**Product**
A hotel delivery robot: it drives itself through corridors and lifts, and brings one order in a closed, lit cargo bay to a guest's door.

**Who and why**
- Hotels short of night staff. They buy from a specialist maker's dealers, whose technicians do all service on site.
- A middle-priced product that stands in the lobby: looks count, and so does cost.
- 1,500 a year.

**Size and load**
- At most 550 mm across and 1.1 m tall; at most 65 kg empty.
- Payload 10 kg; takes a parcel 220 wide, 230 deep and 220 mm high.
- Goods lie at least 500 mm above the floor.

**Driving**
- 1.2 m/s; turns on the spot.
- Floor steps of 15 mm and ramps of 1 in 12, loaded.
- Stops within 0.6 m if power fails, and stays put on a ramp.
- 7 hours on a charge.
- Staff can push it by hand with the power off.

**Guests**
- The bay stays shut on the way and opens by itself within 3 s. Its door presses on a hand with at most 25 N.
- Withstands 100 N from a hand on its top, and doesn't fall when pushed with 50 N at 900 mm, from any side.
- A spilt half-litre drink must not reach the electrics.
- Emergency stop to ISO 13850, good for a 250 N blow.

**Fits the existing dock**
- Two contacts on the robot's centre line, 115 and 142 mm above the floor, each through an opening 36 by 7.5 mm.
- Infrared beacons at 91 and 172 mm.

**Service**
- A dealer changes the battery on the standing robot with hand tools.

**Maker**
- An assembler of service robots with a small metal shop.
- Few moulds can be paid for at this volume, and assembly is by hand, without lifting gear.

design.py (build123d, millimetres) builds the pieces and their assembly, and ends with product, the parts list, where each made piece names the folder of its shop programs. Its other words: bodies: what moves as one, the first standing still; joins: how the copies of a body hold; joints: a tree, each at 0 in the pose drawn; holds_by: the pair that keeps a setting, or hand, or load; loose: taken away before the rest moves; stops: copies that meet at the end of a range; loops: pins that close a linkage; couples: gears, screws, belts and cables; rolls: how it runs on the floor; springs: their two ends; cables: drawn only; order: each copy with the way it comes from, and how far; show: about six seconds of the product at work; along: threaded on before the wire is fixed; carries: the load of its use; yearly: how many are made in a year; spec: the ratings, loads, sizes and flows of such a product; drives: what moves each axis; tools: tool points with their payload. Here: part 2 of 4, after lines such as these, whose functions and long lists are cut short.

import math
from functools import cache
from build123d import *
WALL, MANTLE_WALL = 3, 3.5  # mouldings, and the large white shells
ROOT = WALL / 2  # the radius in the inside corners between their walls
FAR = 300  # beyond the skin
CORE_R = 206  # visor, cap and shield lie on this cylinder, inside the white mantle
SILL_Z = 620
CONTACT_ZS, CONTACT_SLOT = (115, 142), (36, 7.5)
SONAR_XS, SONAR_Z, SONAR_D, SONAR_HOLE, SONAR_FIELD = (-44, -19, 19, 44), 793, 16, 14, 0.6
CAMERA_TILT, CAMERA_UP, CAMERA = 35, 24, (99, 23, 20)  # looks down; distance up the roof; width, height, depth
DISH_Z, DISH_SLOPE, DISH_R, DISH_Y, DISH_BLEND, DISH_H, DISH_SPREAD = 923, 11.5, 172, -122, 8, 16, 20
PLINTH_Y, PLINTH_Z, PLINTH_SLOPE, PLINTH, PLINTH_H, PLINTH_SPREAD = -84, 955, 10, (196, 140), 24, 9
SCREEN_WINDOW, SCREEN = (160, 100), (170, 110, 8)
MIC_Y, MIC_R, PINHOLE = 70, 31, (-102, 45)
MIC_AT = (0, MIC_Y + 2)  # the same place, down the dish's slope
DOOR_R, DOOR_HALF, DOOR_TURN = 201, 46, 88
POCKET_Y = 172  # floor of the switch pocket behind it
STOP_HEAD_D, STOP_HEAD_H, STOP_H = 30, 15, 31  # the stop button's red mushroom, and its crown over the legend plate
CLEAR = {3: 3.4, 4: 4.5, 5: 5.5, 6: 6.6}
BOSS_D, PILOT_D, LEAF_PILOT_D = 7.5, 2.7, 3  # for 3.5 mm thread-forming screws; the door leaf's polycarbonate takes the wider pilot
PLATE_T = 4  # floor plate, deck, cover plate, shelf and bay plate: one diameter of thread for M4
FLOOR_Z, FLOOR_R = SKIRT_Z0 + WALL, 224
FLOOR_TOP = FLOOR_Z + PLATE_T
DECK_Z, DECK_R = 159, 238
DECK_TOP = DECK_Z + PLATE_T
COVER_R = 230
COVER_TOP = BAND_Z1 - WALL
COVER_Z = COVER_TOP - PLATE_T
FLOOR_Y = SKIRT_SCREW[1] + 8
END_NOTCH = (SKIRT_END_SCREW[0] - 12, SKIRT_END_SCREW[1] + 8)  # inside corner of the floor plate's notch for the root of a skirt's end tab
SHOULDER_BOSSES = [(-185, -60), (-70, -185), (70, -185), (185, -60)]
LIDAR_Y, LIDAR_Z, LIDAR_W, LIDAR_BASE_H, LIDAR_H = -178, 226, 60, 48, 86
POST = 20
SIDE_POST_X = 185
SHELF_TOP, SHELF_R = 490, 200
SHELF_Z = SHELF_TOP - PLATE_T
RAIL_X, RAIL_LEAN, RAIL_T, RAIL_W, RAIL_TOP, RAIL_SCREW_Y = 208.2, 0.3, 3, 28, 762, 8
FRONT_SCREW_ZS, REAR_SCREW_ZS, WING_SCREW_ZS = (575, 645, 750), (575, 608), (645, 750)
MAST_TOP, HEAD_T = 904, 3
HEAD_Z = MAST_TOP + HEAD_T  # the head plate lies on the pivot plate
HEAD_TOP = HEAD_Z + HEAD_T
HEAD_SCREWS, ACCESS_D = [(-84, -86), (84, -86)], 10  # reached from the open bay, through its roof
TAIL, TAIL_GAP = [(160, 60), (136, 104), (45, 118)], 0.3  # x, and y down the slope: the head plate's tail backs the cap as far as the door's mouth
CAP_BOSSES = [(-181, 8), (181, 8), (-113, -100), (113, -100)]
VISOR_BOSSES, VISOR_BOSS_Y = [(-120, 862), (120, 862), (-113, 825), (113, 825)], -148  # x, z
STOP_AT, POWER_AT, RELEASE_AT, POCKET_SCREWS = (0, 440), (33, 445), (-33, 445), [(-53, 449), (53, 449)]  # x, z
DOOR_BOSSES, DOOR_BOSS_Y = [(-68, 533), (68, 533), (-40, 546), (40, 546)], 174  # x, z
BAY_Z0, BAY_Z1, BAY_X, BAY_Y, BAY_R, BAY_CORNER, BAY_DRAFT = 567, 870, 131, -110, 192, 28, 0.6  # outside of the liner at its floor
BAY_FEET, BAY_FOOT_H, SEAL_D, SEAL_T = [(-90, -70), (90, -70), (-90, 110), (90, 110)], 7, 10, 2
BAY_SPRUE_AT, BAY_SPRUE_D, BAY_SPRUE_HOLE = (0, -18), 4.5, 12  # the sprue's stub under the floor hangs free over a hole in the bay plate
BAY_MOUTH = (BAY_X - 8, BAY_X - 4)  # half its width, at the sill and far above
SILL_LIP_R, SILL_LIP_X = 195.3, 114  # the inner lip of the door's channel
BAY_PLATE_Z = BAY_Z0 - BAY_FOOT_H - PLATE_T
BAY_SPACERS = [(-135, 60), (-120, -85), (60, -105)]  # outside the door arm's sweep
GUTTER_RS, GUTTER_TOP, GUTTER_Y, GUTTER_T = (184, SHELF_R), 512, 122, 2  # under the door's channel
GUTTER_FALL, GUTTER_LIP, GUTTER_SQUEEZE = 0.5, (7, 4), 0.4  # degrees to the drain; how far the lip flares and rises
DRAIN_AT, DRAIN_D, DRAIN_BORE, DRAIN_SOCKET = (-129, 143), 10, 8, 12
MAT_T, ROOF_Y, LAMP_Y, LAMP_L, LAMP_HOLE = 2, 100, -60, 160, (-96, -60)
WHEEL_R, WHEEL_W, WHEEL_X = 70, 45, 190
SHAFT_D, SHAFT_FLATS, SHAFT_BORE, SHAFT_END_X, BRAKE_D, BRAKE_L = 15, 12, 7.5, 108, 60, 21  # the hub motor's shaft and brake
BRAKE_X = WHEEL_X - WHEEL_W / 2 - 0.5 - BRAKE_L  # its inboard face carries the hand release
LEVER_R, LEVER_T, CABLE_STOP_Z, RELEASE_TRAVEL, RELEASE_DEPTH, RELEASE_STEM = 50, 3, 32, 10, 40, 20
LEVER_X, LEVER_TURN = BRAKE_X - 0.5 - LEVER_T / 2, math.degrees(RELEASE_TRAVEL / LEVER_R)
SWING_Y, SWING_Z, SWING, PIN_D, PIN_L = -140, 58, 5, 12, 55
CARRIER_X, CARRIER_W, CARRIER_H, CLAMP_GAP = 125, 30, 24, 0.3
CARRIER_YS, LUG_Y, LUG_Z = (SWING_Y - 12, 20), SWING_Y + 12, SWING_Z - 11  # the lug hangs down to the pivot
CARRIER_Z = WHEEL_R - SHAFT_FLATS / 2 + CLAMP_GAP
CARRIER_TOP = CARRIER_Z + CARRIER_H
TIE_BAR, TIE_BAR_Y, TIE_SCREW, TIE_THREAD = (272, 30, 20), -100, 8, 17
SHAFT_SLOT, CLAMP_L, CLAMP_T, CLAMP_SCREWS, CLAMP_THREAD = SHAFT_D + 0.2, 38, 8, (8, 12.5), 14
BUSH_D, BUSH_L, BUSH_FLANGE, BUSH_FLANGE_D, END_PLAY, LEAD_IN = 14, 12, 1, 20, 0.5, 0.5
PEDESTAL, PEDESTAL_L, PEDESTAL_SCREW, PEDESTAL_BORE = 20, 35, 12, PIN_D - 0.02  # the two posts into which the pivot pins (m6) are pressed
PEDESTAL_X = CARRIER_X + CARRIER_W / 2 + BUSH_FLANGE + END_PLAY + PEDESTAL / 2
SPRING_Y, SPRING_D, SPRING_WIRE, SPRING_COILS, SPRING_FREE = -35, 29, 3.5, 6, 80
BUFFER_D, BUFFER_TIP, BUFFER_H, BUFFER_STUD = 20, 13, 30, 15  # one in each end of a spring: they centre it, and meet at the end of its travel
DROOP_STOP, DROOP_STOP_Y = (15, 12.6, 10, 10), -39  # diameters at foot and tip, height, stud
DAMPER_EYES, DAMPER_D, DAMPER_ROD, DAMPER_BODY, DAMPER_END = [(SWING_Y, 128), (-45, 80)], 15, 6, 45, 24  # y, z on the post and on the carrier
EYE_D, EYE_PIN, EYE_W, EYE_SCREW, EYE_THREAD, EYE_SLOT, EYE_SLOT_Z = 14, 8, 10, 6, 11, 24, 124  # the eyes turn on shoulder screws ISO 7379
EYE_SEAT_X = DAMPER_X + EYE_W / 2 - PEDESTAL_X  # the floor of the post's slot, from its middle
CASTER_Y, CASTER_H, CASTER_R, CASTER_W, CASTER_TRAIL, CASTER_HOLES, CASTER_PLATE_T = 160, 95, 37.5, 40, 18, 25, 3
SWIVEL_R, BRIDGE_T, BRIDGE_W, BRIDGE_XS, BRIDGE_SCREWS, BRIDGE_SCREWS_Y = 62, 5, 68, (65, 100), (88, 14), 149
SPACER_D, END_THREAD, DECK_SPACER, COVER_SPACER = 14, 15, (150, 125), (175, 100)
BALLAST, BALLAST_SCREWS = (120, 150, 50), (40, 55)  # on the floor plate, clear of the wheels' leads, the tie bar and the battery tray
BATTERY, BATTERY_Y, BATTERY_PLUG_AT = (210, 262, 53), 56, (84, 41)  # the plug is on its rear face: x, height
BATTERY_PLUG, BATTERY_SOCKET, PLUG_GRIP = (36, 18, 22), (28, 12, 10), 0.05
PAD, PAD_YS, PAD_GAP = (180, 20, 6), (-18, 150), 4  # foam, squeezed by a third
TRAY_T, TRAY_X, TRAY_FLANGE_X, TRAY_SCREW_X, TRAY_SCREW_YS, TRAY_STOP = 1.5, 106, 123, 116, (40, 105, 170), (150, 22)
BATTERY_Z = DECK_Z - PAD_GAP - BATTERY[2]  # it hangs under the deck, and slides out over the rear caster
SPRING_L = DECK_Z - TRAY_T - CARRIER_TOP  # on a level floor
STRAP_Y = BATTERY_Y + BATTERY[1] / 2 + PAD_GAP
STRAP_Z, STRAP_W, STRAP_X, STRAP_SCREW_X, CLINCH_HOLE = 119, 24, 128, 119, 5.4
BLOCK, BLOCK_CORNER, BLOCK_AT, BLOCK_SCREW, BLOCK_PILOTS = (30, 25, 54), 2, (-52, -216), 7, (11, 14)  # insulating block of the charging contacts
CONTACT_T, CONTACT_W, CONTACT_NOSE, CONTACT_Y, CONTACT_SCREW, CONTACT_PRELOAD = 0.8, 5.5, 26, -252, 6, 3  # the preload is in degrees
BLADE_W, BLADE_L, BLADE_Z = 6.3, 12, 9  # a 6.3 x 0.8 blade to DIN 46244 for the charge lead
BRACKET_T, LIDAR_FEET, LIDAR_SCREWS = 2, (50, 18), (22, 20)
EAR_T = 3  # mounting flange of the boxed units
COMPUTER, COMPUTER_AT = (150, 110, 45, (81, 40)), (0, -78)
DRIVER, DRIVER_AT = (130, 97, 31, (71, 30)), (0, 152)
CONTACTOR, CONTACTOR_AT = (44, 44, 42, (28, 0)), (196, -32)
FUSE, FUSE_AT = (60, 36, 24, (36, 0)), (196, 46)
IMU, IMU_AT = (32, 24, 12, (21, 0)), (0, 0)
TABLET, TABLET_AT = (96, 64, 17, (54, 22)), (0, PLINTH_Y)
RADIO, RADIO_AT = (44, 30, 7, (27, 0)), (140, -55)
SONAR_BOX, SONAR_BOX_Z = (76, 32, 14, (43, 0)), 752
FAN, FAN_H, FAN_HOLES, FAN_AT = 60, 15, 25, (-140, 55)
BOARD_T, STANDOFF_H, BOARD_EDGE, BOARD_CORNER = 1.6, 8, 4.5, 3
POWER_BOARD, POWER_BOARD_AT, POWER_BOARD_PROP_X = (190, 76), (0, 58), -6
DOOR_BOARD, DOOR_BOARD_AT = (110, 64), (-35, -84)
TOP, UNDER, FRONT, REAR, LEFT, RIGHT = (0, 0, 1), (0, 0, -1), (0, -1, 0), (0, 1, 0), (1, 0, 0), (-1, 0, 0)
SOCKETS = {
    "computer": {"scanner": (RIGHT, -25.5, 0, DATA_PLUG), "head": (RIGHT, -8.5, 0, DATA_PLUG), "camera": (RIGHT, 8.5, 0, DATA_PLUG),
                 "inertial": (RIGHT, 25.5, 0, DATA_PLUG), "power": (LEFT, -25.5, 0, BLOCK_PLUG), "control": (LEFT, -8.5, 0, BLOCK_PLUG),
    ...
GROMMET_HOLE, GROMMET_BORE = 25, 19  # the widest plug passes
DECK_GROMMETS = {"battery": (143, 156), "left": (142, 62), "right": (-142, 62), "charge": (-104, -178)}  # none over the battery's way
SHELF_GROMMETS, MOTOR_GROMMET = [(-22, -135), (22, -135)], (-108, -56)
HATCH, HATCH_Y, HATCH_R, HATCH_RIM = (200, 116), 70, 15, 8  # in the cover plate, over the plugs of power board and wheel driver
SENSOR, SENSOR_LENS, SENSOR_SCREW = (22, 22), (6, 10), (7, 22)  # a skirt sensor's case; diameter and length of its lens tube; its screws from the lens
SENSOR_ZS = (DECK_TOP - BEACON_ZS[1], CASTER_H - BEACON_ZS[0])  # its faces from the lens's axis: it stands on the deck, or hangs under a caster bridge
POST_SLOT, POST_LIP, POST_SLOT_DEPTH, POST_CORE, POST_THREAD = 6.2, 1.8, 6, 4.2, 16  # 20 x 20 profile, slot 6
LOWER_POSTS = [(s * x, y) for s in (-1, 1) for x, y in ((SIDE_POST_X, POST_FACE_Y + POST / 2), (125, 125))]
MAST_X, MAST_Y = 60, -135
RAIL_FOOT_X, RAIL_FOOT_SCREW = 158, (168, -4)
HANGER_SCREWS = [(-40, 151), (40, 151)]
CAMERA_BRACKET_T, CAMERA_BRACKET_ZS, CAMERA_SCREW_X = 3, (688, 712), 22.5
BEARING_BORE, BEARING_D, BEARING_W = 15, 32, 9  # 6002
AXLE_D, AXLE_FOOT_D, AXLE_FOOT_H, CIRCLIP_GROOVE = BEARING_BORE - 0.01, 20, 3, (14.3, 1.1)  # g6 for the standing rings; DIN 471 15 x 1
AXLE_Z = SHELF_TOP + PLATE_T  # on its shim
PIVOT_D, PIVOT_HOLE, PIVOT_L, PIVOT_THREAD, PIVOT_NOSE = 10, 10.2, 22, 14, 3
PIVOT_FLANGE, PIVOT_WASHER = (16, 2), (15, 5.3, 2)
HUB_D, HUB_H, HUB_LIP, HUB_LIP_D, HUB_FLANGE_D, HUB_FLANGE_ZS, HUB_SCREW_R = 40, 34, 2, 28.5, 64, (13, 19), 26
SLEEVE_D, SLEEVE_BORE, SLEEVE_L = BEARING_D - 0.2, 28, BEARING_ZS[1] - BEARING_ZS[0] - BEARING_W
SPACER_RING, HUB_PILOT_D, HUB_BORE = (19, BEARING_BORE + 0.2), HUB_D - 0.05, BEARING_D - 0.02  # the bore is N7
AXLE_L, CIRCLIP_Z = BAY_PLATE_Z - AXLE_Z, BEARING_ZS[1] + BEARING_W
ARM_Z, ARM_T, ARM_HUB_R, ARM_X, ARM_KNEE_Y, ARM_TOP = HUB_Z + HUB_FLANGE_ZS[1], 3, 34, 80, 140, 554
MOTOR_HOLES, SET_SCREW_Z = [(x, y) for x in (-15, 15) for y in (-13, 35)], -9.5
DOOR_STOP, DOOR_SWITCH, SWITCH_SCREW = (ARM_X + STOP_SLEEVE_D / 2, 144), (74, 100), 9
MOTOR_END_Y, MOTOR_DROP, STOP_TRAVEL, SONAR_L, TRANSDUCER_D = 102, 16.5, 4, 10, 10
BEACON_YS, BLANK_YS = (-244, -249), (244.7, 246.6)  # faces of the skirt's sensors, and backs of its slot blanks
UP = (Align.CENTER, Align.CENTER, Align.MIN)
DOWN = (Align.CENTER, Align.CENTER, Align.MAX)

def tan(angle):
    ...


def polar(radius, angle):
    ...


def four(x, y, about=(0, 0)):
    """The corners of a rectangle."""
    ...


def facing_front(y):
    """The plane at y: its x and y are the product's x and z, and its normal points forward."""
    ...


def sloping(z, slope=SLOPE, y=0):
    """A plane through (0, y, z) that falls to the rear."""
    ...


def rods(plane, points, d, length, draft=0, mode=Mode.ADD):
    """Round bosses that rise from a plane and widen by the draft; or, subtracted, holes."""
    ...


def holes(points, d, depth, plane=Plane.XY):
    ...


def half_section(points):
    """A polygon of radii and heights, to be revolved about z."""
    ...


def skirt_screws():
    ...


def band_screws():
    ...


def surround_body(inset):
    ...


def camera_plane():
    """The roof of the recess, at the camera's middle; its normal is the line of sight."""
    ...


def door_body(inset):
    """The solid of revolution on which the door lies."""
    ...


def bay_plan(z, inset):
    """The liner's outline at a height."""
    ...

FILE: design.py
def bay_body(inset):
    with BuildPart() as tub:
        loft([bay_plan(BAY_Z0 + inset, inset), bay_plan(BAY_Z1 + inset, inset)], ruled=True)
        fillet(tub.edges().group_by(Axis.Z)[0], 6 - inset)
        rods(Plane.XY.offset(BAY_Z0 - BAY_FOOT_H + inset), BAY_FEET, 18 - 1.6 * inset, BAY_FOOT_H, draft=15)  # wells for the screw heads
    return tub.part


def bay_mouth():
    low, high = BAY_MOUTH
    with BuildPart() as mouth:
        with BuildSketch(facing_front(FAR)) as outline:
            Polygon((-low, SILL_Z), (low, SILL_Z), (high, SILL_Z + FAR), (-high, SILL_Z + FAR), align=None)
            fillet(outline.vertices().group_by(Axis.Y)[0], 6)
        extrude(amount=FAR)
    return mouth.part


def sill_lip():
    with BuildPart() as lip:
        revolve(half_section([(BAY_R, SILL_Z), (SILL_LIP_R, SILL_Z), (SILL_LIP_R - 0.2, SILL_Z - 2), (BAY_R, SILL_Z - WALL)]), Axis.Z)
        with Locations((0, 0, SILL_Z)):
            Box(2 * SILL_LIP_X, FAR, FAR, align=(Align.CENTER, Align.MIN, Align.CENTER), mode=Mode.INTERSECT)
    return lip.part


def door_room():
    """What the door's shoulder leaves free."""
    return door_body(WALL + 2.5)


def liner_moulding():
    with BuildPart() as liner:
        add(bay_body(0))
        add(bay_body(WALL), mode=Mode.SUBTRACT)
        add(bay_mouth(), mode=Mode.SUBTRACT)
        add(sill_lip())
        rods(Plane.XY.offset(BAY_Z0 - BAY_FOOT_H), [BAY_SPRUE_AT], BAY_SPRUE_D, BAY_FOOT_H, draft=1)
        fillet(liner.edges().filter_by(GeomType.CIRCLE).sort_by_distance((*BAY_SPRUE_AT, BAY_Z0))[0], ROOT / 2)
        add(door_room(), mode=Mode.INTERSECT)
    return liner.part


def make_bay_liner():
    with BuildPart() as liner:
        add(liner_moulding())
        holes(BAY_FEET, CLEAR[4], WALL, Plane.XY.offset(BAY_Z0 - BAY_FOOT_H))
    return liner.part


def make_bay_roof():
    with BuildPart() as roof:
        with BuildSketch():
            add(Pos(0, 0, -BAY_Z1) * bay_plan(BAY_Z1, 0))
            split(bisect_by=facing_front(ROOF_Y))
        extrude(amount=WALL)
        holes([LAMP_HOLE], 8, WALL)
        holes(HEAD_SCREWS, ACCESS_D, WALL)
    return roof.part


def make_bay_mat():
    with BuildPart() as mat:
        extrude(Pos(0, 0, -BAY_Z0) * bay_plan(BAY_Z0, 6.5), MAT_T)
    return mat.part


def gutter_body(inset):
    """The trough as a solid; its outer wall flares into a lip."""
    inner, outer, (flare, rise) = GUTTER_RS[0] + inset, GUTTER_RS[1] - inset, GUTTER_LIP
    with BuildPart() as trough:
        revolve(half_section([(inner, SHELF_TOP + inset), (outer, SHELF_TOP + inset), (outer + 1, GUTTER_TOP - rise),
                              (outer + 1 + flare, GUTTER_TOP), (inner - 2, GUTTER_TOP)]), Axis.Z)
        split(bisect_by=Plane((0, GUTTER_Y + inset, SHELF_TOP), z_dir=(0, 1, tan(3))))
    return trough.part


def make_gutter():
    """Catches what is spilt into the door's channel. Its soft lip presses on the surround, and its floor falls to the drain tube."""
    floor = Plane((*DRAIN_AT, SHELF_TOP + GUTTER_T), z_dir=(-tan(GUTTER_FALL), 0, 1))
    mouth = Plane.XY.offset(SHELF_TOP - DRAIN_SOCKET)
    with BuildPart() as gutter:
        add(gutter_body(0))
        add(gutter_body(GUTTER_T).split(floor), mode=Mode.SUBTRACT)
        add(surround_body(WALL - GUTTER_SQUEEZE), mode=Mode.INTERSECT)
        rods(mouth, [DRAIN_AT], DRAIN_D + 3.4, DRAIN_SOCKET, draft=1)
        holes([DRAIN_AT], DRAIN_D - GUTTER_SQUEEZE, DRAIN_SOCKET, mouth)
        holes([DRAIN_AT], DRAIN_BORE, DRAIN_SOCKET + 2 * GUTTER_T, mouth)
    return gutter.part


# ================================================================ Plates and brackets
def folded(path, thickness, plane=Plane.XZ, radius=None):
    """The section of bent sheet along a centre line; the inside radius is one thickness unless given."""
    with BuildSketch(plane) as section:
        with BuildLine():
            FilletPolyline(*path, radius=(radius or thickness) + thickness / 2)
        trace(line_width=thickness)
    return section.sketch


def ears(unit, at=(0, 0), turned=False):
    """Where a boxed unit's screws lie."""
    return sorted(set(four(*(unit[3][::-1] if turned else unit[3]), at)))


def board_screws(size, at=(0, 0)):
    """The corners; the long power board has a third pair."""
    x, y = size[0] / 2 - BOARD_EDGE, size[1] / 2 - BOARD_EDGE
    return four(x, y, at) + [(at[0] + POWER_BOARD_PROP_X, at[1] + s * y) for s in (-1, 1) if size == POWER_BOARD]


def pairs(x, ys):
    """Left and right, at each y."""
    return [(s * x, y) for y in ys for s in (1, -1)]


def deck_spacers():
    return pairs(DECK_SPACER[0], DECK_SPACER[1:])


def base_posts():
    """All that stands between floor plate and deck."""
    return deck_spacers() + pairs(PEDESTAL_X, [SWING_Y])


def pivot_post_screws():
    return four(PEDESTAL_X, PEDESTAL_SCREW, (0, SWING_Y))


def block_screws():
    return [(BLOCK_AT[0] + s * BLOCK_SCREW, BLOCK_AT[1]) for s in (-1, 1)]


def bridge_screws(ends=(-1, 1)):
    return [p for end in ends for p in four(*BRIDGE_SCREWS, (0, end * BRIDGE_SCREWS_Y))]


def sensor_screws(level):
    """Front and rear, for the lower (0) or the upper (1) skirt sensors."""
    return four(SENSOR_SCREW[0], BEACON_YS[level] + SENSOR_SCREW[1])


def cable_ways(points):
    """A grommet's hole, and beside it two holes for the tie that takes the pull off the cables."""
    holes(points, GROMMET_HOLE, PLATE_T)
    holes([(x + s * 5, y - 19) for x, y in points for s in (-1, 1)], CLEAR[4], PLATE_T)


def masts():
    return [(-MAST_X, MAST_Y), (MAST_X, MAST_Y)]


def door_ends(x, y):
    """Places beside the door arm's edges, shut and open; their x points at the arm."""
    return [Pos(-x, y), Rot(0, 0, -DOOR_TURN) * Pos(x, y) * Rot(0, 0, 180)]


def plan(places):
    return [(p.position.X, p.position.Y) for p in places]


def door_stops():
    return plan(door_ends(*DOOR_STOP))


def switch_screws():
    return plan(p * Pos(0, s * SWITCH_SCREW) for p in door_ends(*DOOR_SWITCH) for s in (-1, 1))


def hub_screws():
    return [polar(HUB_SCREW_R, 45 + 90 * k) for k in range(4)]


def make_floor_plate():
    with BuildPart() as plate:
        with BuildSketch() as outline:
            Circle(FLOOR_R)
            Rectangle(2 * FAR, 2 * FLOOR_Y, mode=Mode.INTERSECT)
            with Locations((-FAR, 0), (FAR, 0)):  # drive wheels
                Rectangle(2 * (FAR - WHEEL_X) + WHEEL_W + 8, 2 * WHEEL_R + 12, mode=Mode.SUBTRACT)
                Rectangle(2 * (FAR - SHAFT_END_X + 2), CLAMP_L + 8, mode=Mode.SUBTRACT)  # clamp and motor come out downward
                Rectangle(2 * (FAR - WHEEL_X + BRAKE_L) + WHEEL_W + 8, BRAKE_D + 14, mode=Mode.SUBTRACT)
            with Locations((0, -FAR), (0, FAR)):  # casters
                Rectangle(2 * SWIVEL_R, 2 * (FAR - CASTER_Y + SWIVEL_R), mode=Mode.SUBTRACT)
            with Locations(*four(FAR, FAR)):  # the skirt's end tabs
                Rectangle(2 * (FAR - END_NOTCH[0]), 2 * (FAR - END_NOTCH[1]), mode=Mode.SUBTRACT)
            fillet(outline.vertices(), 4)
        extrude(amount=PLATE_T)
        holes(deck_spacers() + four(*BALLAST_SCREWS), CLEAR[6], PLATE_T)
        holes(four(*COVER_SPACER), 14, PLATE_T)  # for the driver
        holes(bridge_screws() + pivot_post_screws(), CLEAR[5], PLATE_T)
        holes(skirt_screws() + pairs(CARRIER_X, [DROOP_STOP_Y]), 4, PLATE_T)
        holes([DRAIN_AT], DRAIN_D + 1, PLATE_T)
    return plate.part


def make_deck():
    with BuildPart() as deck:
        Cylinder(DECK_R, PLATE_T, align=UP)
        holes(base_posts() + four(*COVER_SPACER) + pairs(CARRIER_X, [SPRING_Y]), CLEAR[6], PLATE_T)
        cable_ways(DECK_GROMMETS.values())
        holes([DRAIN_AT], DRAIN_D + 1, PLATE_T)
        holes(block_screws(), CLEAR[4], PLATE_T)
        holes(deck_unit_screws() + four(*LIDAR_FEET, (0, LIDAR_Y)) + pairs(TRAY_SCREW_X, TRAY_SCREW_YS), 4, PLATE_T)
        holes(ears(IMU, IMU_AT) + board_screws(POWER_BOARD, POWER_BOARD_AT) + sensor_screws(1), 3, PLATE_T)
    return deck.part


def deck_unit_screws():
    return ears(COMPUTER, COMPUTER_AT) + ears(DRIVER, DRIVER_AT) + ears(CONTACTOR, CONTACTOR_AT, True) + ears(FUSE, FUSE_AT, True)


def make_cover_plate():
    with BuildPart() as plate:
        with BuildSketch():
            Circle(COVER_R)
            with Locations((0, LIDAR_Y)):
                RectangleRounded(LIDAR_W + 4, LIDAR_W + 4, 5, mode=Mode.SUBTRACT)
            with Locations((0, HATCH_Y)):
                RectangleRounded(*HATCH, HATCH_R, mode=Mode.SUBTRACT)
        extrude(amount=PLATE_T)
        holes(four(*COVER_SPACER), CLEAR[6], PLATE_T)
        holes(LOWER_POSTS, CLEAR[5], PLATE_T)
        holes(SHOULDER_BOSSES, CLEAR[4], PLATE_T)
        holes([FAN_AT], FAN - 4, PLATE_T)
        holes([DRAIN_AT], DRAIN_D + 1, PLATE_T)
        holes(band_screws() + four(FAN_HOLES, FAN_HOLES, FAN_AT), 4, PLATE_T)
    return plate.part


def make_caster_bridge():
    """A hat over a notch of the floor plate, with a tongue for the lower skirt sensor. The front one is the same piece, turned round."""
    (x, end), z = BRIDGE_XS, BRIDGE_T / 2
    seat, tip = CASTER_H - FLOOR_TOP, -BEACON_YS[0] - SENSOR_SCREW[1] + 8
    with BuildPart() as bridge:
        extrude(folded([(-end, z), (-x, z), (-x, seat + z), (x, seat + z), (x, z), (end, z)], BRIDGE_T, facing_front(CASTER_Y)), BRIDGE_W / 2, both=True)
        with BuildSketch(Plane.XY.offset(seat)):
            with Locations((0, CASTER_Y)):
                RectangleRounded(SENSOR[0] + 6, tip - CASTER_Y, 4, align=(Align.CENTER, Align.MIN))
        extrude(amount=BRIDGE_T)
        holes(bridge_screws([1]) + four(CASTER_HOLES, CASTER_HOLES, (0, CASTER_Y)), 5, FAR)
        holes(sensor_screws(0), 3, FAR)
    return bridge.part


def make_battery_tray():
    """A sleeve under the deck, open to the rear, with a stop in front, two lobes on which the springs seat, and two ears for the strap."""
    x, low, high = TRAY_X + TRAY_T / 2, BATTERY_Z - TRAY_T / 2, DECK_Z - TRAY_T / 2
    stop, ear, lobe = BATTERY_Y - (BATTERY[1] + TRAY_T) / 2, STRAP_Y - TRAY_T / 2, CARRIER_X + SPRING_D / 2 + 1.5
    front, rear = stop + 1.5 * TRAY_T, ear - 1.5 * TRAY_T
    half = [(lobe, front), (lobe, SPRING_Y + 16), (TRAY_FLANGE_X, SPRING_Y + 34), (TRAY_FLANGE_X, rear)]
    with BuildPart() as tray:
        extrude(folded([(-FAR, high), (-x, high), (-x, low), (x, low), (x, high), (FAR, high)], TRAY_T), FAR, both=True)
        with BuildSketch():
            Polygon(*half, *[(-x, y) for x, y in half[::-1]], align=None)
        extrude(amount=FAR, mode=Mode.INTERSECT)
        extrude(folded([(0, low), (stop, low), (stop, low + TRAY_STOP[1])], TRAY_T, Plane.YZ), TRAY_STOP[0] / 2, both=True)
        for s in (-1, 1):
            extrude(folded([(s * x, 0), (s * x, ear), (s * STRAP_X, ear)], TRAY_T, Plane.XY.offset(STRAP_Z)), STRAP_W / 2, both=True)
        holes(pairs(TRAY_SCREW_X, TRAY_SCREW_YS), 5.2, TRAY_T, Plane.XY.offset(DECK_Z - TRAY_T))
        holes(pairs(CARRIER_X, [SPRING_Y]), 8, TRAY_T, Plane.XY.offset(DECK_Z - TRAY_T))
        holes(pairs(STRAP_SCREW_X, [STRAP_Z]), CLINCH_HOLE, TRAY_T, facing_front(STRAP_Y))
    return tray.part


def make_battery_strap():
    """A bar across the tray's mouth."""
    with BuildPart() as strap:
        with BuildSketch():
            RectangleRounded(2 * STRAP_X, STRAP_W, 4)
            with Locations(*pairs(STRAP_SCREW_X, [0])):
                SlotCenterToCenter(2, 4.8, mode=Mode.SUBTRACT)
        extrude(amount=PLATE_T)
    return strap.part


def make_battery_pad():
    with BuildPart() as pad:
        Box(*PAD, align=UP)
    return pad.part


def make_shaft_clamp():
    with BuildPart() as clamp:
        Box(CARRIER_W, CLAMP_L, CLAMP_T, align=UP)
        holes(four(*CLAMP_SCREWS), CLEAR[5], CLAMP_T)
    return clamp.part


def make_scanner_bracket():
    end, x, z, top = LIDAR_FEET[0] + 8, LIDAR_W / 2 + 6, BRACKET_T / 2, LIDAR_Z - DECK_TOP - BRACKET_T / 2
    with BuildPart() as bracket:
        extrude(folded([(-end, z), (-x, z), (-x, top), (x, top), (x, z), (end, z)], BRACKET_T), 27, both=True)
        holes(four(*LIDAR_FEET), 5.2, BRACKET_T)
        holes(four(*LIDAR_SCREWS), CLEAR[3], FAR)
    return bracket.part


def make_charging_contact():
    """A leaf spring that is screwed to the block's end and presses on its back, until the dock lifts it off by the nose in the skirt's slot."""
    tail, back = BLOCK_AT[0] - (BLOCK[0] + CONTACT_T) / 2, BLOCK_AT[1] + (BLOCK[1] + CONTACT_T) / 2
    nose, x = CONTACT_Y + CONTACT_T / 2, (CONTACT_NOSE - CONTACT_T) / 2
    path = [(tail, back - BLOCK[1]), (tail, back), (-x, back), (-x, nose), (x, nose), (x, nose + 9)]
    half = [(tail - 1, 7), (-x - 12, 7), (-x - 4, CONTACT_W / 2), (2 * x, CONTACT_W / 2)]
    with BuildPart() as contact:
        extrude(folded(path, CONTACT_T, Plane.XY, 2 * CONTACT_T), 8, both=True)
        with BuildSketch(Plane.XZ):
            Polygon(*[(at, -z) for at, z in half], *half[::-1], align=None)
        extrude(amount=FAR, mode=Mode.INTERSECT)
        extrude(folded([(tail, 0), (tail, BLADE_Z), (tail - BLADE_L, BLADE_Z)], CONTACT_T, facing_front(BLOCK_AT[1]), 2 * CONTACT_T), BLADE_W / 2, both=True)
        holes([(BLOCK_AT[1] + s * CONTACT_SCREW, 0) for s in (-1, 1)], 3.9, 2, Plane.YZ.offset(tail - 1))
    return contact.part

def make_shelf():
    with BuildPart() as shelf:
        with BuildSketch():
            Circle(SHELF_R)
            with Locations((-belt_centres(), 0)):  # the motor slides to tighten the belt
                SlotCenterToCenter(4, 15, mode=Mode.SUBTRACT)
                with Locations(*MOTOR_HOLES):
                    SlotCenterToCenter(4, CLEAR[4], mode=Mode.SUBTRACT)
            with Locations((DRAIN_AT[0] - 10, DRAIN_AT[1] + 10)):  # a notch for the gutter's outlet
                SlotCenterToCenter(2 * math.hypot(10, 10), DRAIN_D + 4.5, rotation=-45, mode=Mode.SUBTRACT)
        extrude(amount=PLATE_T)
        holes(BAY_SPACERS + door_stops() + [(0, 0)], CLEAR[6], PLATE_T)
        holes(LOWER_POSTS + masts(), CLEAR[5], PLATE_T)
        holes(HANGER_SCREWS, CLEAR[4], PLATE_T)
        cable_ways(SHELF_GROMMETS + [MOTOR_GROMMET])
        holes([(s * RAIL_FOOT_SCREW[0], RAIL_FOOT_SCREW[1]) for s in (-1, 1)], 4, PLATE_T)
        holes(switch_screws() + board_screws(DOOR_BOARD, DOOR_BOARD_AT), 3, PLATE_T)
    return shelf.part


def make_seam_rail():
    """Stands on the shelf behind a side seam; all four body shells are screwed to the two rails."""
    x, height = RAIL_X - RAIL_T / 2, RAIL_TOP - SHELF_TOP
    heights = sorted(set(FRONT_SCREW_ZS + REAR_SCREW_ZS + WING_SCREW_ZS))
    with BuildPart() as rail:
        extrude(folded([(RAIL_FOOT_X, RAIL_T / 2), (x, RAIL_T / 2), (x - (height - RAIL_T / 2) * tan(RAIL_LEAN), height)], RAIL_T), RAIL_W / 2, both=True)
        with BuildSketch():
            for at, size in ((SIDE_POST_X, 5), (RAIL_FOOT_SCREW[0], 4)):
                with Locations((at, 0)):
                    SlotCenterToCenter(9, CLEAR[size], rotation=90)
        extrude(amount=RAIL_T, mode=Mode.SUBTRACT)
        holes([(s * RAIL_SCREW_Y, z - SHELF_TOP) for s in (-1, 1) for z in heights], 3, 2 * RAIL_T,
              Plane((x - RAIL_T, 0, 0), x_dir=(0, 1, 0), z_dir=(1, 0, tan(RAIL_LEAN))))
    return rail.part


def make_shell_hanger():
    """Hangs under the shelf and takes the door surround's two screws, astride the switches."""
    y, (x, z) = POCKET_Y - WALL - PLATE_T / 2, POCKET_SCREWS[1]
    with BuildPart() as hanger:
        extrude(folded([(HANGER_SCREWS[0][1] - 9, -PLATE_T / 2), (y, -PLATE_T / 2), (y, z - 9 - SHELF_Z)], PLATE_T, Plane.YZ), x + 9, both=True)
        with Locations((0, y, z + 11 - SHELF_Z)):
            Box(2 * x - 16, 10, 30, align=DOWN, mode=Mode.SUBTRACT)
        holes(HANGER_SCREWS, 4, PLATE_T, Plane.XY.offset(-PLATE_T))
        holes([(at, z - SHELF_Z) for at, _ in POCKET_SCREWS], 4, 10, facing_front(POCKET_Y))
    return hanger.part


def make_bay_plate():
    with BuildPart() as plate:
        with BuildSketch() as outline:
            Polygon((-147, -80), (-112, -118), (105, -118), (105, 125), (-105, 125), (-147, 72), align=None)
            fillet(outline.vertices(), 10)
            with Locations((-70, 0)):  # a view of the belt
                Circle(35, mode=Mode.SUBTRACT)
        extrude(amount=PLATE_T)
        holes(BAY_SPACERS + [(0, 0)], CLEAR[6], PLATE_T)
        holes(BAY_FEET, 4, PLATE_T)
        holes([BAY_SPRUE_AT], BAY_SPRUE_HOLE, PLATE_T)
    return plate.part


def radio_screws():
    return [p for s in (-1, 1) for p in ears(RADIO, (s * RADIO_AT[0], RADIO_AT[1]), True)]


def head_outline(*side):
    """A plate on the masts, notched between them for the cables; side is the rest of its left edge."""
    front = MAST_Y - POST / 2
    half = [(38, front + 19), (38, front), *side]
    with BuildSketch() as outline:
        Polygon(*half, *[(-x, y) for x, y in half[::-1]], align=None)
        fillet([v for v in outline.vertices() if v.Y < MIC_Y - MIC_R], 5)
    return outline.sketch


def make_pivot_plate():
    """Ties the masts together, holds the door's upper pivot and carries the head."""
    x, y = HEAD_SCREWS[1]
    with BuildPart() as plate:
        extrude(head_outline((MAST_X + 15, MAST_Y - POST / 2), (x + 12, y - 14), (x + 12, y + 14), (12, 14)), HEAD_T)
        holes(masts(), CLEAR[5], HEAD_T)
        holes(HEAD_SCREWS, CLEAR[5], HEAD_T)
        holes([(0, 0)], CLEAR[5], HEAD_T)
        holes(ears(TABLET, TABLET_AT), CLEAR[6], HEAD_T)  # room for the tips of the head's screws
    return plate.part


def make_head_plate():
    """Spans the cap from rim to rim, stiffened by the fold of its tail: a hand's 100 N sinks the cap's lip 1.9 mm, of the 2.3 that it has over the door."""
    under_cap = sloping(DISH_Z - HEAD_Z, DISH_SLOPE).offset(-WALL - TAIL_GAP - HEAD_T / 2)
    z = under_cap.intersect(Axis.Z).Z
    knee = (z - HEAD_T / 2) / tan(DISH_SLOPE)
    (x, y), window = CAP_BOSSES[1], MIC_R + 7
    outline = head_outline((85, MAST_Y - POST / 2), (TAIL[0][0], -92), (x + 9, -20), (x + 9, y + 12), (TAIL[0][0], knee - 6), (TAIL[0][0], FAR))
    with BuildPart() as plate:
        extrude(folded([(-FAR, HEAD_T / 2), (knee, HEAD_T / 2), (CORE_R, z - CORE_R * tan(DISH_SLOPE))], HEAD_T, Plane.YZ), FAR, both=True)
        extrude(outline, FAR, both=True, mode=Mode.INTERSECT)
        with BuildSketch():  # the window for the microphones runs straight across the fold
            with Locations((0, knee + 3)):
                RectangleRounded(2 * window, 40, 10)
        extrude(amount=FAR, both=True, mode=Mode.SUBTRACT)
        with BuildSketch(under_cap):
            with Locations((0, TAIL[0][1])):
                Rectangle(2 * FAR, FAR, align=(Align.CENTER, Align.MIN))
            Polygon(*TAIL, *[(-x, y) for x, y in TAIL[::-1]], align=None, mode=Mode.SUBTRACT)
            with Locations(MIC_AT):
                Circle(window)
                Rectangle(2 * window, 18, align=(Align.CENTER, Align.MAX))
        extrude(amount=HEAD_T, both=True, mode=Mode.SUBTRACT)
        holes(masts(), 10, HEAD_T)  # the mast screws' heads guide it to its place
        holes([(0, 0)], PIVOT_WASHER[0] + 6, HEAD_T)
        holes(HEAD_SCREWS, CLINCH_HOLE, HEAD_T)
        holes(CAP_BOSSES, CLEAR[4], HEAD_T)
        holes(ears(TABLET, TABLET_AT) + radio_screws(), 3, HEAD_T)
    return plate.part


def make_screen_bracket():
    """Its two sloping edges back the screen."""
    x, z = SCREEN[0] / 2 - 15, TRAY_T / 2
    with BuildPart() as bracket:
        extrude(folded([(-x, 60), (-x, z), (x, z), (x, 60)], TRAY_T), 38, both=True)
        split(bisect_by=sloping(PLINTH_Z - HEAD_TOP, PLINTH_SLOPE).offset(-WALL - SCREEN[2]), keep=Keep.BOTTOM)
        holes(ears(TABLET), CLEAR[3], TRAY_T)
    return bracket.part


def make_camera_bracket():
    """Carries the visor, and the camera on its leaning top flange."""
    t, low = CAMERA_BRACKET_T, CAMERA_BRACKET_ZS[0] - 10
    middle = camera_plane().offset(-WALL - CAMERA[2] - t / 2)
    y, tip = VISOR_BOSS_Y + t / 2, middle.from_local_coords((0, 9))
    knee = middle.origin.Z - (y - middle.origin.Y) / tan(CAMERA_TILT)
    half = [(MAST_X + 10, low), (MAST_X + 10, 770), (129, 815), (129, knee - 10), (45, knee - 10), (45, knee + 50)]
    with BuildPart() as bracket:
        extrude(folded([(y, low), (y, knee), (tip.Y, tip.Z)], t, Plane.YZ), FAR, both=True)
        with BuildSketch(Plane.XZ):
            Polygon(*half, *[(-x, z) for x, z in half[::-1]], align=None)
            with Locations((0, 825)):
                RectangleRounded(110, 60, 10, mode=Mode.SUBTRACT)
        extrude(amount=FAR, mode=Mode.INTERSECT)
        holes([(s * MAST_X, z) for s in (-1, 1) for z in CAMERA_BRACKET_ZS], CLEAR[5], FAR, Plane.XZ)
        holes(VISOR_BOSSES, CLEAR[4], FAR, Plane.XZ)
        holes(ears(SONAR_BOX, (0, SONAR_BOX_Z)), 3, FAR, Plane.XZ)
        holes([(-CAMERA_SCREW_X, 0), (CAMERA_SCREW_X, 0)], CLEAR[3], 2 * t, middle.offset(-t))
    return bracket.part


def make_door_arm():
    y = DOOR_BOSS_Y - ARM_T / 2
    with BuildPart() as arm:
        extrude(folded([(-ARM_HUB_R - 1, ARM_T / 2), (y, ARM_T / 2), (y, ARM_TOP - ARM_Z)], ARM_T, Plane.YZ), FAR, both=True)
        with BuildSketch():
            Polygon((-ARM_HUB_R, 0), (ARM_HUB_R, 0), (ARM_X, ARM_KNEE_Y), (ARM_X, FAR), (-ARM_X, FAR), (-ARM_X, ARM_KNEE_Y), align=None)
            Circle(ARM_HUB_R)
            with Locations((0, 105)):
                Circle(35, mode=Mode.SUBTRACT)
        extrude(amount=FAR, mode=Mode.INTERSECT)
        holes([(0, 0)], HUB_D + 0.2, ARM_T)
        holes(hub_screws(), CLEAR[4], ARM_T)
        holes([(x, z - ARM_Z) for x, z in DOOR_BOSSES], CLEAR[4], ARM_T, facing_front(DOOR_BOSS_Y))
    return arm.part


# ================================================================ Machined pieces
def make_wheel_carrier():
    """One side of the swing arm; its origin lies under the motor's shaft."""
    (front, rear), (eye_y, eye_z), flank = CARRIER_YS, DAMPER_EYES[1], Plane.YZ.offset(-CARRIER_W / 2)
    with BuildPart() as carrier:
        with Locations((0, (front + rear) / 2, CARRIER_H)):
            Box(CARRIER_W, rear - front, CARRIER_TOP - LUG_Z, align=DOWN)
        with Locations((0, LUG_Y)):
            Box(CARRIER_W, FAR, FAR, align=(Align.CENTER, Align.MIN, Align.MAX), mode=Mode.SUBTRACT)
        holes([(SWING_Y, SWING_Z - CARRIER_Z)], BUSH_D, CARRIER_W, flank)  # H7 for the bushes
        chamfer(carrier.edges().filter_by(GeomType.CIRCLE), LEAD_IN)
        Box(CARRIER_W, SHAFT_SLOT, SHAFT_FLATS - CLAMP_GAP, align=UP, mode=Mode.SUBTRACT)  # shallower than the flats, so that the clamp squeezes
        holes(four(*CLAMP_SCREWS), 5, CLAMP_THREAD)
        holes([(0, y) for y in (TIE_BAR_Y - TIE_SCREW, TIE_BAR_Y + TIE_SCREW, SPRING_Y)], 6, TIE_THREAD, Plane.XY.offset(CARRIER_H - TIE_THREAD))
        holes([(eye_y, eye_z - CARRIER_Z, x) for x in (0, CARRIER_W - EYE_THREAD - 2)], EYE_SCREW, EYE_THREAD + 2, flank)  # for the damper, on either side
        holes([(eye_y, eye_z - CARRIER_Z)], EYE_SCREW - 1, CARRIER_W, flank)
    return carrier.part


def tie_screws():
    return four(CARRIER_X, TIE_SCREW, (0, TIE_BAR_Y))


def make_tie_bar():
    """Joins the two wheel carriers into one swing arm."""
    with BuildPart() as bar:
        with Locations((0, TIE_BAR_Y)):
            Box(*TIE_BAR, align=UP)
        holes(tie_screws(), CLEAR[6], TIE_BAR[2])
    return bar.part


def make_pivot_post():
    """Stands between floor plate and deck, with the slot for the damper's eye inboard. Its pin lines it up before it is screwed down."""
    length, z, eye_z, flank = DECK_Z - FLOOR_TOP, SWING_Z - FLOOR_TOP, DAMPER_EYES[0][1] - FLOOR_TOP, Plane.YZ.offset(-PEDESTAL / 2)
    with BuildPart() as pedestal:
        Box(PEDESTAL, PEDESTAL_L, length, align=UP)
        holes([(0, z)], PEDESTAL_BORE, PEDESTAL, flank)
        chamfer(pedestal.edges().filter_by(GeomType.CIRCLE), LEAD_IN)
        holes([(0, 0, length - END_THREAD)], 6, END_THREAD)
        holes([(0, -PEDESTAL_SCREW), (0, PEDESTAL_SCREW)], 5, END_THREAD)
        with Locations((EYE_SEAT_X, 0, EYE_SLOT_Z - FLOOR_TOP)):
            Box(PEDESTAL, PEDESTAL_L, EYE_SLOT, align=(Align.MAX, Align.CENTER, Align.CENTER), mode=Mode.SUBTRACT)
        holes([(0, eye_z)], EYE_SCREW, PEDESTAL, flank)
    return pedestal.part


def pillar(diameter, length):
    """Round bar, tapped M6 at both ends."""
    with BuildPart() as bar:
        Cylinder(diameter / 2, length, align=UP)
        chamfer(bar.edges().filter_by(GeomType.CIRCLE), LEAD_IN)
        holes([(0, 0), (0, 0, length - END_THREAD)], 6, END_THREAD)
    return bar.part


def make_deck_spacer():
    return pillar(SPACER_D, DECK_Z - FLOOR_TOP)


def make_cover_spacer():
    return pillar(SPACER_D, COVER_Z - DECK_TOP)


def make_bay_spacer():
    """The door's two stop posts are the same piece."""
    return pillar(SPACER_D, BAY_PLATE_Z - SHELF_TOP)


def make_ballast():
    """A sawn steel bar, tapped M6 from below."""
    with BuildPart() as bar:
        Box(*BALLAST, align=UP)
        holes(four(*BALLAST_SCREWS), 6, END_THREAD)
    return bar.part


def make_contact_block():
    """Hangs under the deck; its top is z = 0."""
    with BuildPart() as block:
        with BuildSketch():
            RectangleRounded(*BLOCK[:2], BLOCK_CORNER)
        extrude(amount=-BLOCK[2])
        holes([(s * BLOCK_SCREW, 0, -BLOCK_PILOTS[0]) for s in (-1, 1)], PILOT_D, BLOCK_PILOTS[0])
        holes([(s * CONTACT_SCREW, z - DECK_Z) for s in (-1, 1) for z in CONTACT_ZS], PILOT_D, BLOCK_PILOTS[1], Plane.YZ.offset(-BLOCK[0] / 2))
    return block.part


def post_section():
    lip, floor = POST / 2 - POST_LIP, POST / 2 - POST_SLOT_DEPTH
    half = [(floor, -2.8), (lip - 1.5, -5.5), (lip, -5.5), (lip, -POST_SLOT / 2), (POST, -POST_SLOT / 2)]
    with BuildSketch() as section:
        RectangleRounded(POST, POST, 1.5)
        with PolarLocations(0, 4):
            Polygon(*half, *[(x, -y) for x, y in half[::-1]], align=None, mode=Mode.SUBTRACT)
        Circle(POST_CORE / 2, mode=Mode.SUBTRACT)
    return section.sketch


def post(length):
    with BuildPart() as profile:
        extrude(post_section(), length)
        holes([(0, 0), (0, 0, length - POST_THREAD)], 5, POST_THREAD)
    return profile.part


def make_lower_post():
    return post(SHELF_Z - COVER_TOP)


def make_upper_post():
    return post(MAST_TOP - SHELF_TOP)


def make_door_axle():
    with BuildPart() as axle:
        Cylinder(AXLE_FOOT_D / 2, AXLE_FOOT_H, align=UP)
        Cylinder(AXLE_D / 2, AXLE_L, align=UP)
        ends = axle.edges().filter_by(GeomType.CIRCLE).sort_by(Axis.Z)
        chamfer([ends[0], ends[-1]], LEAD_IN)
        with BuildSketch(Plane.XY.offset(CIRCLIP_Z - AXLE_Z)):
            Circle(BEARING_BORE)
            Circle(CIRCLIP_GROOVE[0] / 2, mode=Mode.SUBTRACT)
        extrude(amount=CIRCLIP_GROOVE[1], mode=Mode.SUBTRACT)
        holes([(0, 0), (0, 0, AXLE_L - END_THREAD)], 6, END_THREAD)
    return axle.part


def make_axle_shim():
    """With this drawn out, the axle hangs from the bay plate, and a new belt passes under its foot."""
    return ring(AXLE_FOOT_D, CLEAR[6], PLATE_T)


def make_door_pivot():
    """Hangs under the pivot plate; its nose draws the tongue's eye onto the door's axis. Its top is z = 0."""
    with BuildPart() as pivot:
        Cylinder(PIVOT_D / 2, PIVOT_L, align=DOWN)
        Cylinder(PIVOT_FLANGE[0] / 2, PIVOT_FLANGE[1], align=DOWN)
        chamfer(pivot.edges().sort_by(Axis.Z)[0], PIVOT_NOSE)
        chamfer(pivot.edges().sort_by(Axis.Z)[-1], LEAD_IN)
        holes([(0, 0, -PIVOT_THREAD)], 5, PIVOT_THREAD)
    return pivot.part


def make_door_hub():
    low, high = HUB_FLANGE_ZS
    with BuildPart() as hub:
        Cylinder(HUB_PILOT_D / 2, HUB_H, align=UP)  # pilots the pulley and the arm
        rods(Plane.XY.offset(low), [(0, 0)], HUB_FLANGE_D, high - low)
        holes([(0, 0)], HUB_BORE, HUB_H - HUB_LIP)
        ends = hub.edges().filter_by(GeomType.CIRCLE).group_by(Axis.Z)
        chamfer(ends[0] + ends[-1], LEAD_IN)
        holes([(0, 0)], HUB_LIP_D, HUB_H)
        holes(hub_screws(), CLEAR[4], HUB_H)
    return hub.part


def ring(outside, inside, height):
    with BuildPart() as solid:
        Cylinder(outside / 2, height, align=UP)
        holes([(0, 0)], inside, height)
    return solid.part


def make_bearing_sleeve():
    return ring(SLEEVE_D, SLEEVE_BORE, SLEEVE_L)


def make_bearing_spacer():
    return ring(*SPACER_RING, SLEEVE_L)


def board(size):
    with BuildPart() as laminate:
        with BuildSketch():
            RectangleRounded(*size, BOARD_CORNER)
        extrude(amount=BOARD_T)
        holes(board_screws(size), 3.2, BOARD_T)
    return laminate.part


def make_power_board():
    return board(POWER_BOARD)


def make_door_board():
    return board(DOOR_BOARD)


# ================================================================ Bought units
def make_hub_motor_stator():
    """Shaft, wound stator and the brake's magnet housing; z points outboard from the tyre's middle."""
    end = SHAFT_END_X - WHEEL_X
    with BuildPart() as stator:
        rods(Plane.XY.offset(end), [(0, 0)], SHAFT_D, 18 - end)
        Cylinder(50, 26)
        rods(Plane.XY.offset(-WHEEL_W / 2 - 0.5 - BRAKE_L), [(0, 0)], BRAKE_D, BRAKE_L)
        with Locations(*[(s * (SHAFT_FLATS / 2 + 5), 0, end) for s in (-1, 1)]):
            Box(10, 20, 34, align=UP, mode=Mode.SUBTRACT)
        holes([(0, 0, end)], SHAFT_BORE, 40)
    return stator.part


def make_brake_lever():
    """The brake's hand release: turned about the shaft, its ball ramp lifts the armature, and the brake's springs turn it back."""
    with BuildPart() as lever:
        with BuildSketch(Plane.YZ):
            Circle(16)
            SlotCenterPoint((LEVER_R / 2, 0), (LEVER_R, 0), 8)
            Circle(SHAFT_D / 2 + 0.05, mode=Mode.SUBTRACT)
        extrude(amount=LEVER_T / 2, both=True)
    return lever.part


def make_brake_cable_stop():
    """The arm on the brake's face that takes the sheath of the release cable."""
    ferrule = Plane.XY.offset(CABLE_STOP_Z - 8)
    with BuildPart() as stop:
        with BuildSketch(Plane.YZ):
            Polygon((0, 18), (22, 18), (LEVER_R, CABLE_STOP_Z - 8), (LEVER_R, CABLE_STOP_Z), (0, 28), align=None)
        extrude(amount=BRAKE_X - LEVER_X, both=True)
        rods(ferrule, [(0, LEVER_R)], 7, 8)
        holes([(0, LEVER_R, -2)], 2, 10, ferrule)
    return stop.part


def make_hub_motor_rotor():
    r, z = SHAFT_D / 2 + 0.05, WHEEL_W / 2
    with BuildPart() as rotor:
        revolve(half_section([(r, -z), (20, -z), (24, 3 - z), (52, 3 - z), (54, -z), (57, -z), (57, z), (54, z), (52, z - 3), (24, z - 3), (20, z),
                              (0, z), (0, 18.1), (r, 18.1), (r, 13.1), (16, 13.1), (18, 16), (50.5, 16), (50.5, -16), (18, -16), (16, -13.1), (r, -13.1)]), Axis.Z)
    return rotor.part


def make_hub_motor_tyre():
    with BuildPart() as tyre:
        Cylinder(WHEEL_R, WHEEL_W)
        fillet(tyre.edges().filter_by(GeomType.CIRCLE), 7)
        Cylinder(57, WHEEL_W, mode=Mode.SUBTRACT)
        with Locations((0, 0, -7), (0, 0, 7)):
            Torus(WHEEL_R, 1.5, mode=Mode.SUBTRACT)
    return tyre.part


def make_caster_plate():
    """The seat is z = 0."""
    with BuildPart() as plate:
        with BuildSketch():
            RectangleRounded(2 * CASTER_HOLES + 13, 2 * CASTER_HOLES + 13, 6)
        extrude(amount=-CASTER_PLATE_T)
        Cylinder(20, 10, align=DOWN)  # ball race
        Cylinder(5, 17, align=DOWN)
        holes(four(CASTER_HOLES, CASTER_HOLES), 5.8, CASTER_PLATE_T, Plane.XY.offset(-CASTER_PLATE_T))
    return plate.part


def make_caster_fork():
    axle = (CASTER_TRAIL, CASTER_R - CASTER_H)
    with BuildPart() as fork:
        rods(Plane.XY.offset(-18), [(0, 0)], 40, 7.9)
        with BuildSketch(Plane.YZ):
            Polygon((-16, -17), (axle[0] - 9, axle[1] - 5), (axle[0] + 10, axle[1]), (18, -17), align=None)
            with Locations(axle):
                Circle(11)
        extrude(amount=4.8, both=True)
        rods(Plane.YZ.offset(2 - CASTER_W / 2), [axle], 8, CASTER_W - 4)
        rods(Plane.YZ, [(*axle, 0.5 - CASTER_W / 2), (*axle, CASTER_W / 2 - 2)], 12, 1.5)  # the axle's heads
        holes([(0, 0, -17.1)], 10.1, 10)
    return fork.part


def make_caster_wheel():
    """One of a pair; z points outward from the fork's middle."""
    with BuildPart() as wheel:
        rods(Plane.XY.offset(5), [(0, 0)], 2 * CASTER_R, CASTER_W / 2 - 5)
        fillet(wheel.edges().filter_by(GeomType.CIRCLE), 3)
        with Locations((0, 0, CASTER_W / 2 - 1.5)):
            add(ring(48, 18, 2), mode=Mode.SUBTRACT)
        holes([(0, 0)], 8.1, CASTER_W / 2)
        holes([(0, 0, CASTER_W / 2 - 2.2)], 12.5, 3)
    return wheel.part


def make_bush():
    with BuildPart() as bush:
        Cylinder(BUSH_D / 2, BUSH_L - BUSH_FLANGE, align=DOWN)
        chamfer(bush.edges().sort_by(Axis.Z)[0], LEAD_IN)
        Cylinder(BUSH_FLANGE_D / 2, BUSH_FLANGE, align=UP)
        Cylinder(PIN_D / 2 + 0.04, 2 * BUSH_L, mode=Mode.SUBTRACT)
    return bush.part


def make_pivot_pin():
    with BuildPart() as pin:
        Cylinder(PIN_D / 2, PIN_L, align=UP)
        chamfer(pin.edges().filter_by(GeomType.CIRCLE), PIN_D / 10)
    return pin.part


def make_suspension_spring():
    return ring(SPRING_D, SPRING_D - 2 * SPRING_WIRE, SPRING_L)


def make_buffer():
    with BuildPart() as buffer:
        revolve(half_section([(0, 0), (BUFFER_D / 2, 0), (BUFFER_D / 2, 6), (BUFFER_TIP / 2, BUFFER_H), (0, BUFFER_H)]), Axis.Z)
        fillet(buffer.edges().sort_by(Axis.Z)[-1], 1)
        Cylinder(3, BUFFER_STUD, align=DOWN)
    return buffer.part


def make_droop_stop():
    foot, tip, height, stud = DROOP_STOP
    with BuildPart() as stop:
        Cone(foot / 2, tip / 2, height, align=UP)
        fillet(stop.edges().sort_by(Axis.Z)[-1], 0.9)
        Cylinder(2, stud, align=DOWN)
    return stop.part


def damper_eye(length):
    """An eye at the origin, on a shank along z; its pin runs along x."""
    with BuildPart() as eye:
        Cylinder(EYE_D / 2, EYE_W - 0.3, rotation=(0, 90, 0))
        Cylinder(DAMPER_ROD / 2, length, align=UP)
        Cylinder(EYE_PIN / 2 + 0.05, EYE_W, rotation=(0, 90, 0), mode=Mode.SUBTRACT)
    return eye.part


def make_damper_tube():
    with BuildPart() as tube:
        add(damper_eye(DAMPER_END))
        rods(Plane.XY.offset(DAMPER_END), [(0, 0)], DAMPER_D, DAMPER_BODY)
        chamfer(tube.edges().sort_by(Axis.Z)[-1], 1)
        holes([(0, 0, DAMPER_END + 3)], DAMPER_ROD + 0.1, DAMPER_BODY)
    return tube.part


def make_damper_rod():
    return damper_eye(DAMPER_BODY + DAMPER_END)


def make_grommet():
    """The plate's top is z = 0."""
    with BuildPart() as grommet:
        with Locations((0, 0, 1), (0, 0, -PLATE_T - 1)):
            Cylinder(GROMMET_HOLE / 2 + 1.5, 2)
        fillet(grommet.edges(), 0.8)
        Cylinder(GROMMET_HOLE / 2, PLATE_T, align=DOWN)
        holes([(0, 0, -PLATE_T - 2)], GROMMET_BORE, PLATE_T + 4)
        fillet(grommet.edges().filter_by(GeomType.CIRCLE).filter_by(lambda e: abs(e.radius - GROMMET_BORE / 2) < 0.01), 0.4)
    return grommet.part


def make_battery():
    with BuildPart() as battery:
        Box(*BATTERY, align=UP)
        fillet(battery.edges(), 4)
        with Locations(*before(BATTERY[1] / 2, [BATTERY_PLUG_AT])):
            Box(*BATTERY_SOCKET, align=UP, mode=Mode.SUBTRACT)
    return battery.part


def make_battery_plug():
    """Pulled, it isolates the pack, and swings out of its way on the leads."""
    with BuildPart() as housing:
        Box(*BATTERY_PLUG, align=UP)
        Box(BATTERY_SOCKET[0] + PLUG_GRIP, BATTERY_SOCKET[1] + PLUG_GRIP, BATTERY_SOCKET[2], align=DOWN)
        chamfer(housing.edges().group_by(Axis.Z)[0], 2 * LEAD_IN)
    return housing.part


def make_hatch_rim():
    """Keeps what drips on the cover plate from running into the hatch."""
    with BuildPart() as rim:
        with BuildSketch():
            RectangleRounded(HATCH[0] + 2 * HATCH_RIM, HATCH[1] + 2 * HATCH_RIM, HATCH_R + HATCH_RIM)
            RectangleRounded(*HATCH, HATCH_R, mode=Mode.SUBTRACT)
        extrude(amount=HATCH_RIM)
    return rim.part


def socket_place(case, face, u, v):
    """A socket on a face of a case that stands on z = 0; its z points out."""
    middle = [n * size / 2 for n, size in zip(face, case)]
    return Pos(0, 0, case[2] / 2) * Plane(middle, x_dir=REAR if face[0] else LEFT, z_dir=face).location * Pos(u, v)


def plugs(case, name):
    """The keyed plugs in a unit's sockets are drawn with the unit"""
    for face, u, v, (width, height, length) in SOCKETS[name].values():
        with Locations(socket_place(case, face, u, v)):
            Box(width, height, length, align=UP)
            with Locations((0, height / 2)):
                Box(width / 3, height / 3, length / 2, align=UP)  # its key


def boxed(unit, name, screw, fins=0):
    """A cased unit on a flange; fins are the grooves of its heat sink."""
    length, width, height, (x, _) = unit
    with BuildPart() as case:
        Box(length, width, height, align=UP)
        Box(2 * x + 2.5 * screw, width - 6, EAR_T, align=UP)
        fillet(case.edges().filter_by(Axis.Z).group_by(SortBy.LENGTH)[-1], 2)
        holes(ears(unit), CLEAR[screw], EAR_T)
        if fins:
            with Locations((0, 0, height)):
                with GridLocations(8, 0, fins, 1):
                    Box(4, width - 44, 6, align=DOWN, mode=Mode.SUBTRACT)
        plugs(unit, name)
    return case.part


def make_scanner_base():
    with BuildPart() as base:
        with BuildSketch():
            RectangleRounded(LIDAR_W, LIDAR_W, 5)
        extrude(amount=LIDAR_BASE_H)
        chamfer(base.edges().group_by(Axis.Z)[-1], 1)
        holes(four(*LIDAR_SCREWS), 3, 6)
        with Locations(*above(LIDAR_BASE_H - 2, four(LIDAR_W / 2 - 6, LIDAR_W / 2 - 6))):  # the sunk heads of its case screws
            add(ring(6, 4.5, 2), mode=Mode.SUBTRACT)
            add(hexagon(2, 2), mode=Mode.SUBTRACT)
        plugs((LIDAR_W, LIDAR_W, LIDAR_BASE_H), "scanner")
    return base.part


def make_scanner_hood():
    with BuildPart() as hood:
        Cone(LIDAR_W / 2 - 1.2, LIDAR_W / 2 - 2, LIDAR_H - LIDAR_BASE_H, align=UP)
        fillet(hood.edges().sort_by(Axis.Z)[-1], 3)
    return hood.part


def make_depth_camera():
    """Its glass is z = 0."""
    with BuildPart() as camera:
        with BuildSketch():
            RectangleRounded(*CAMERA[:2], 8)
        extrude(amount=-CAMERA[2])
        holes([(x, 0, -1) for x in (-36, 8, 32)], 9, 1)  # projector and two lenses
        holes([(s * CAMERA_SCREW_X, 0, -CAMERA[2]) for s in (-1, 1)], 3, 5)
    return camera.part


def make_skirt_sensor():
    """Is screwed to the chassis and looks through a hole of the skirt, with 1 mm of room all round: no lead goes to the skirt. Its lens is z = 0."""
    (d, length), (low, high) = SENSOR_LENS, SENSOR_ZS
    with BuildPart() as sensor:
        Cylinder(d / 2, length, align=DOWN)
        chamfer(sensor.edges().sort_by(Axis.Z)[-1], LEAD_IN)
        holes([(0, 0, -0.5)], d - 2, 0.5)
        with Locations((0, low, -length)):
            Box(SENSOR[0], high - low, SENSOR[1], align=(Align.CENTER, Align.MIN, Align.MAX))
        holes(pairs(SENSOR_SCREW[0], [-SENSOR_SCREW[1]]), CLEAR[3], high - low, facing_front(high))
    return sensor.part

def make_ultrasonic_sensor():
    with BuildPart() as sensor:
        Cylinder(TRANSDUCER_D / 2, SONAR_L, align=DOWN)
        holes([(0, 0, -3)], TRANSDUCER_D - 3, 3)
    return sensor.part


def make_sensor_sleeve():
    """Keeps the transducer's ringing out of the visor, whose wall it grips between a lip and a barb."""
    bore, neck, lip = TRANSDUCER_D / 2, SONAR_HOLE / 2 + 0.25, SONAR_D / 2
    with BuildPart() as sleeve:
        revolve(half_section([(bore, 0.8), (lip - 0.4, 0.8), (lip, 0), (neck, 0), (neck, -2.6), (lip - 0.3, -2.6), (neck - 0.7, -6), (neck - 0.7, -SONAR_L),
                              (bore, -SONAR_L)]), Axis.Z)
    return sleeve.part


def make_touchscreen():
    with BuildPart() as screen:
        with BuildSketch():
            RectangleRounded(*SCREEN[:2], 3)
        extrude(amount=-SCREEN[2])
    return screen.part


def make_speaker():
    with BuildPart() as speaker:
        revolve(half_section([(0, -2), (17, -1), (17, 0), (20, 0), (20, -2.5), (11, -3.5), (11, -5.5), (0, -5.5)]), Axis.Z)
    return speaker.part


def make_microphone_array():
    with BuildPart() as array:
        Cylinder(MIC_R + 5, 3, align=DOWN)
    return array.part


def make_bay_lamp():
    with BuildPart() as lamp:
        Box(LAMP_L, 14, 6, align=DOWN)
        fillet(lamp.edges().filter_by(Axis.X).group_by(Axis.Z)[0], 3)
    return lamp.part


def make_fan():
    with BuildPart() as fan:
        with BuildSketch():
            RectangleRounded(FAN, FAN, 4)
            Circle(FAN / 2 - 2, mode=Mode.SUBTRACT)
            Circle(13)
        extrude(amount=FAN_H)
        with PolarLocations(20, 4):
            Box(18, 3, 2, align=UP)
        with Locations((0, 0, 9)):
            with PolarLocations(19, 7):
                Box(15, 13, 1, rotation=(35, 0, 0))
        holes(four(FAN_HOLES, FAN_HOLES), CLEAR[4], FAN_H)
    return fan.part


def panel_switch(collar_d, collar_h, depth):
    """A switch for a 16 mm panel hole; the panel's face is z = 0."""
    with BuildPart() as switch:
        Cylinder(collar_d / 2, collar_h, align=UP)
        Cylinder(8, 10, align=DOWN)
        Cylinder(7.2, depth, align=DOWN)
    return switch.part


def make_stop_button_body():
    with BuildPart() as button:
        add(panel_switch(20, 5, 30))
        holes([(0, 0)], 13.2, 5)
    return button.part


def make_stop_button_head():
    with BuildPart() as head:
        rods(Plane.XY.offset(STOP_H - STOP_HEAD_H), [(0, 0)], STOP_HEAD_D, STOP_HEAD_H)
        fillet(head.edges().sort_by(Axis.Z)[-1], 7)
        rods(Plane.XY.offset(STOP_TRAVEL), [(0, 0)], 13, 13)
    return head.part


def make_brake_release_body():
    with BuildPart() as control:
        add(panel_switch(20, 5, RELEASE_DEPTH))
        Cylinder(4.05, 2 * RELEASE_DEPTH, mode=Mode.SUBTRACT)
    return control.part


def make_brake_release_knob():
    with BuildPart() as knob:
        revolve(half_section([(0, -RELEASE_STEM), (4, -RELEASE_STEM), (4, 11), (10, 17), (10, 22), (0, 22)]), Axis.Z)  # under the switch cover
        fillet(knob.edges().sort_by(Axis.Z)[-1], 2)
    return knob.part


def hexagon(across_flats, height):
    with BuildPart() as solid:
        with BuildSketch():
            RegularPolygon(across_flats / 2, 6, major_radius=False)
        extrude(amount=height)
    return solid.part
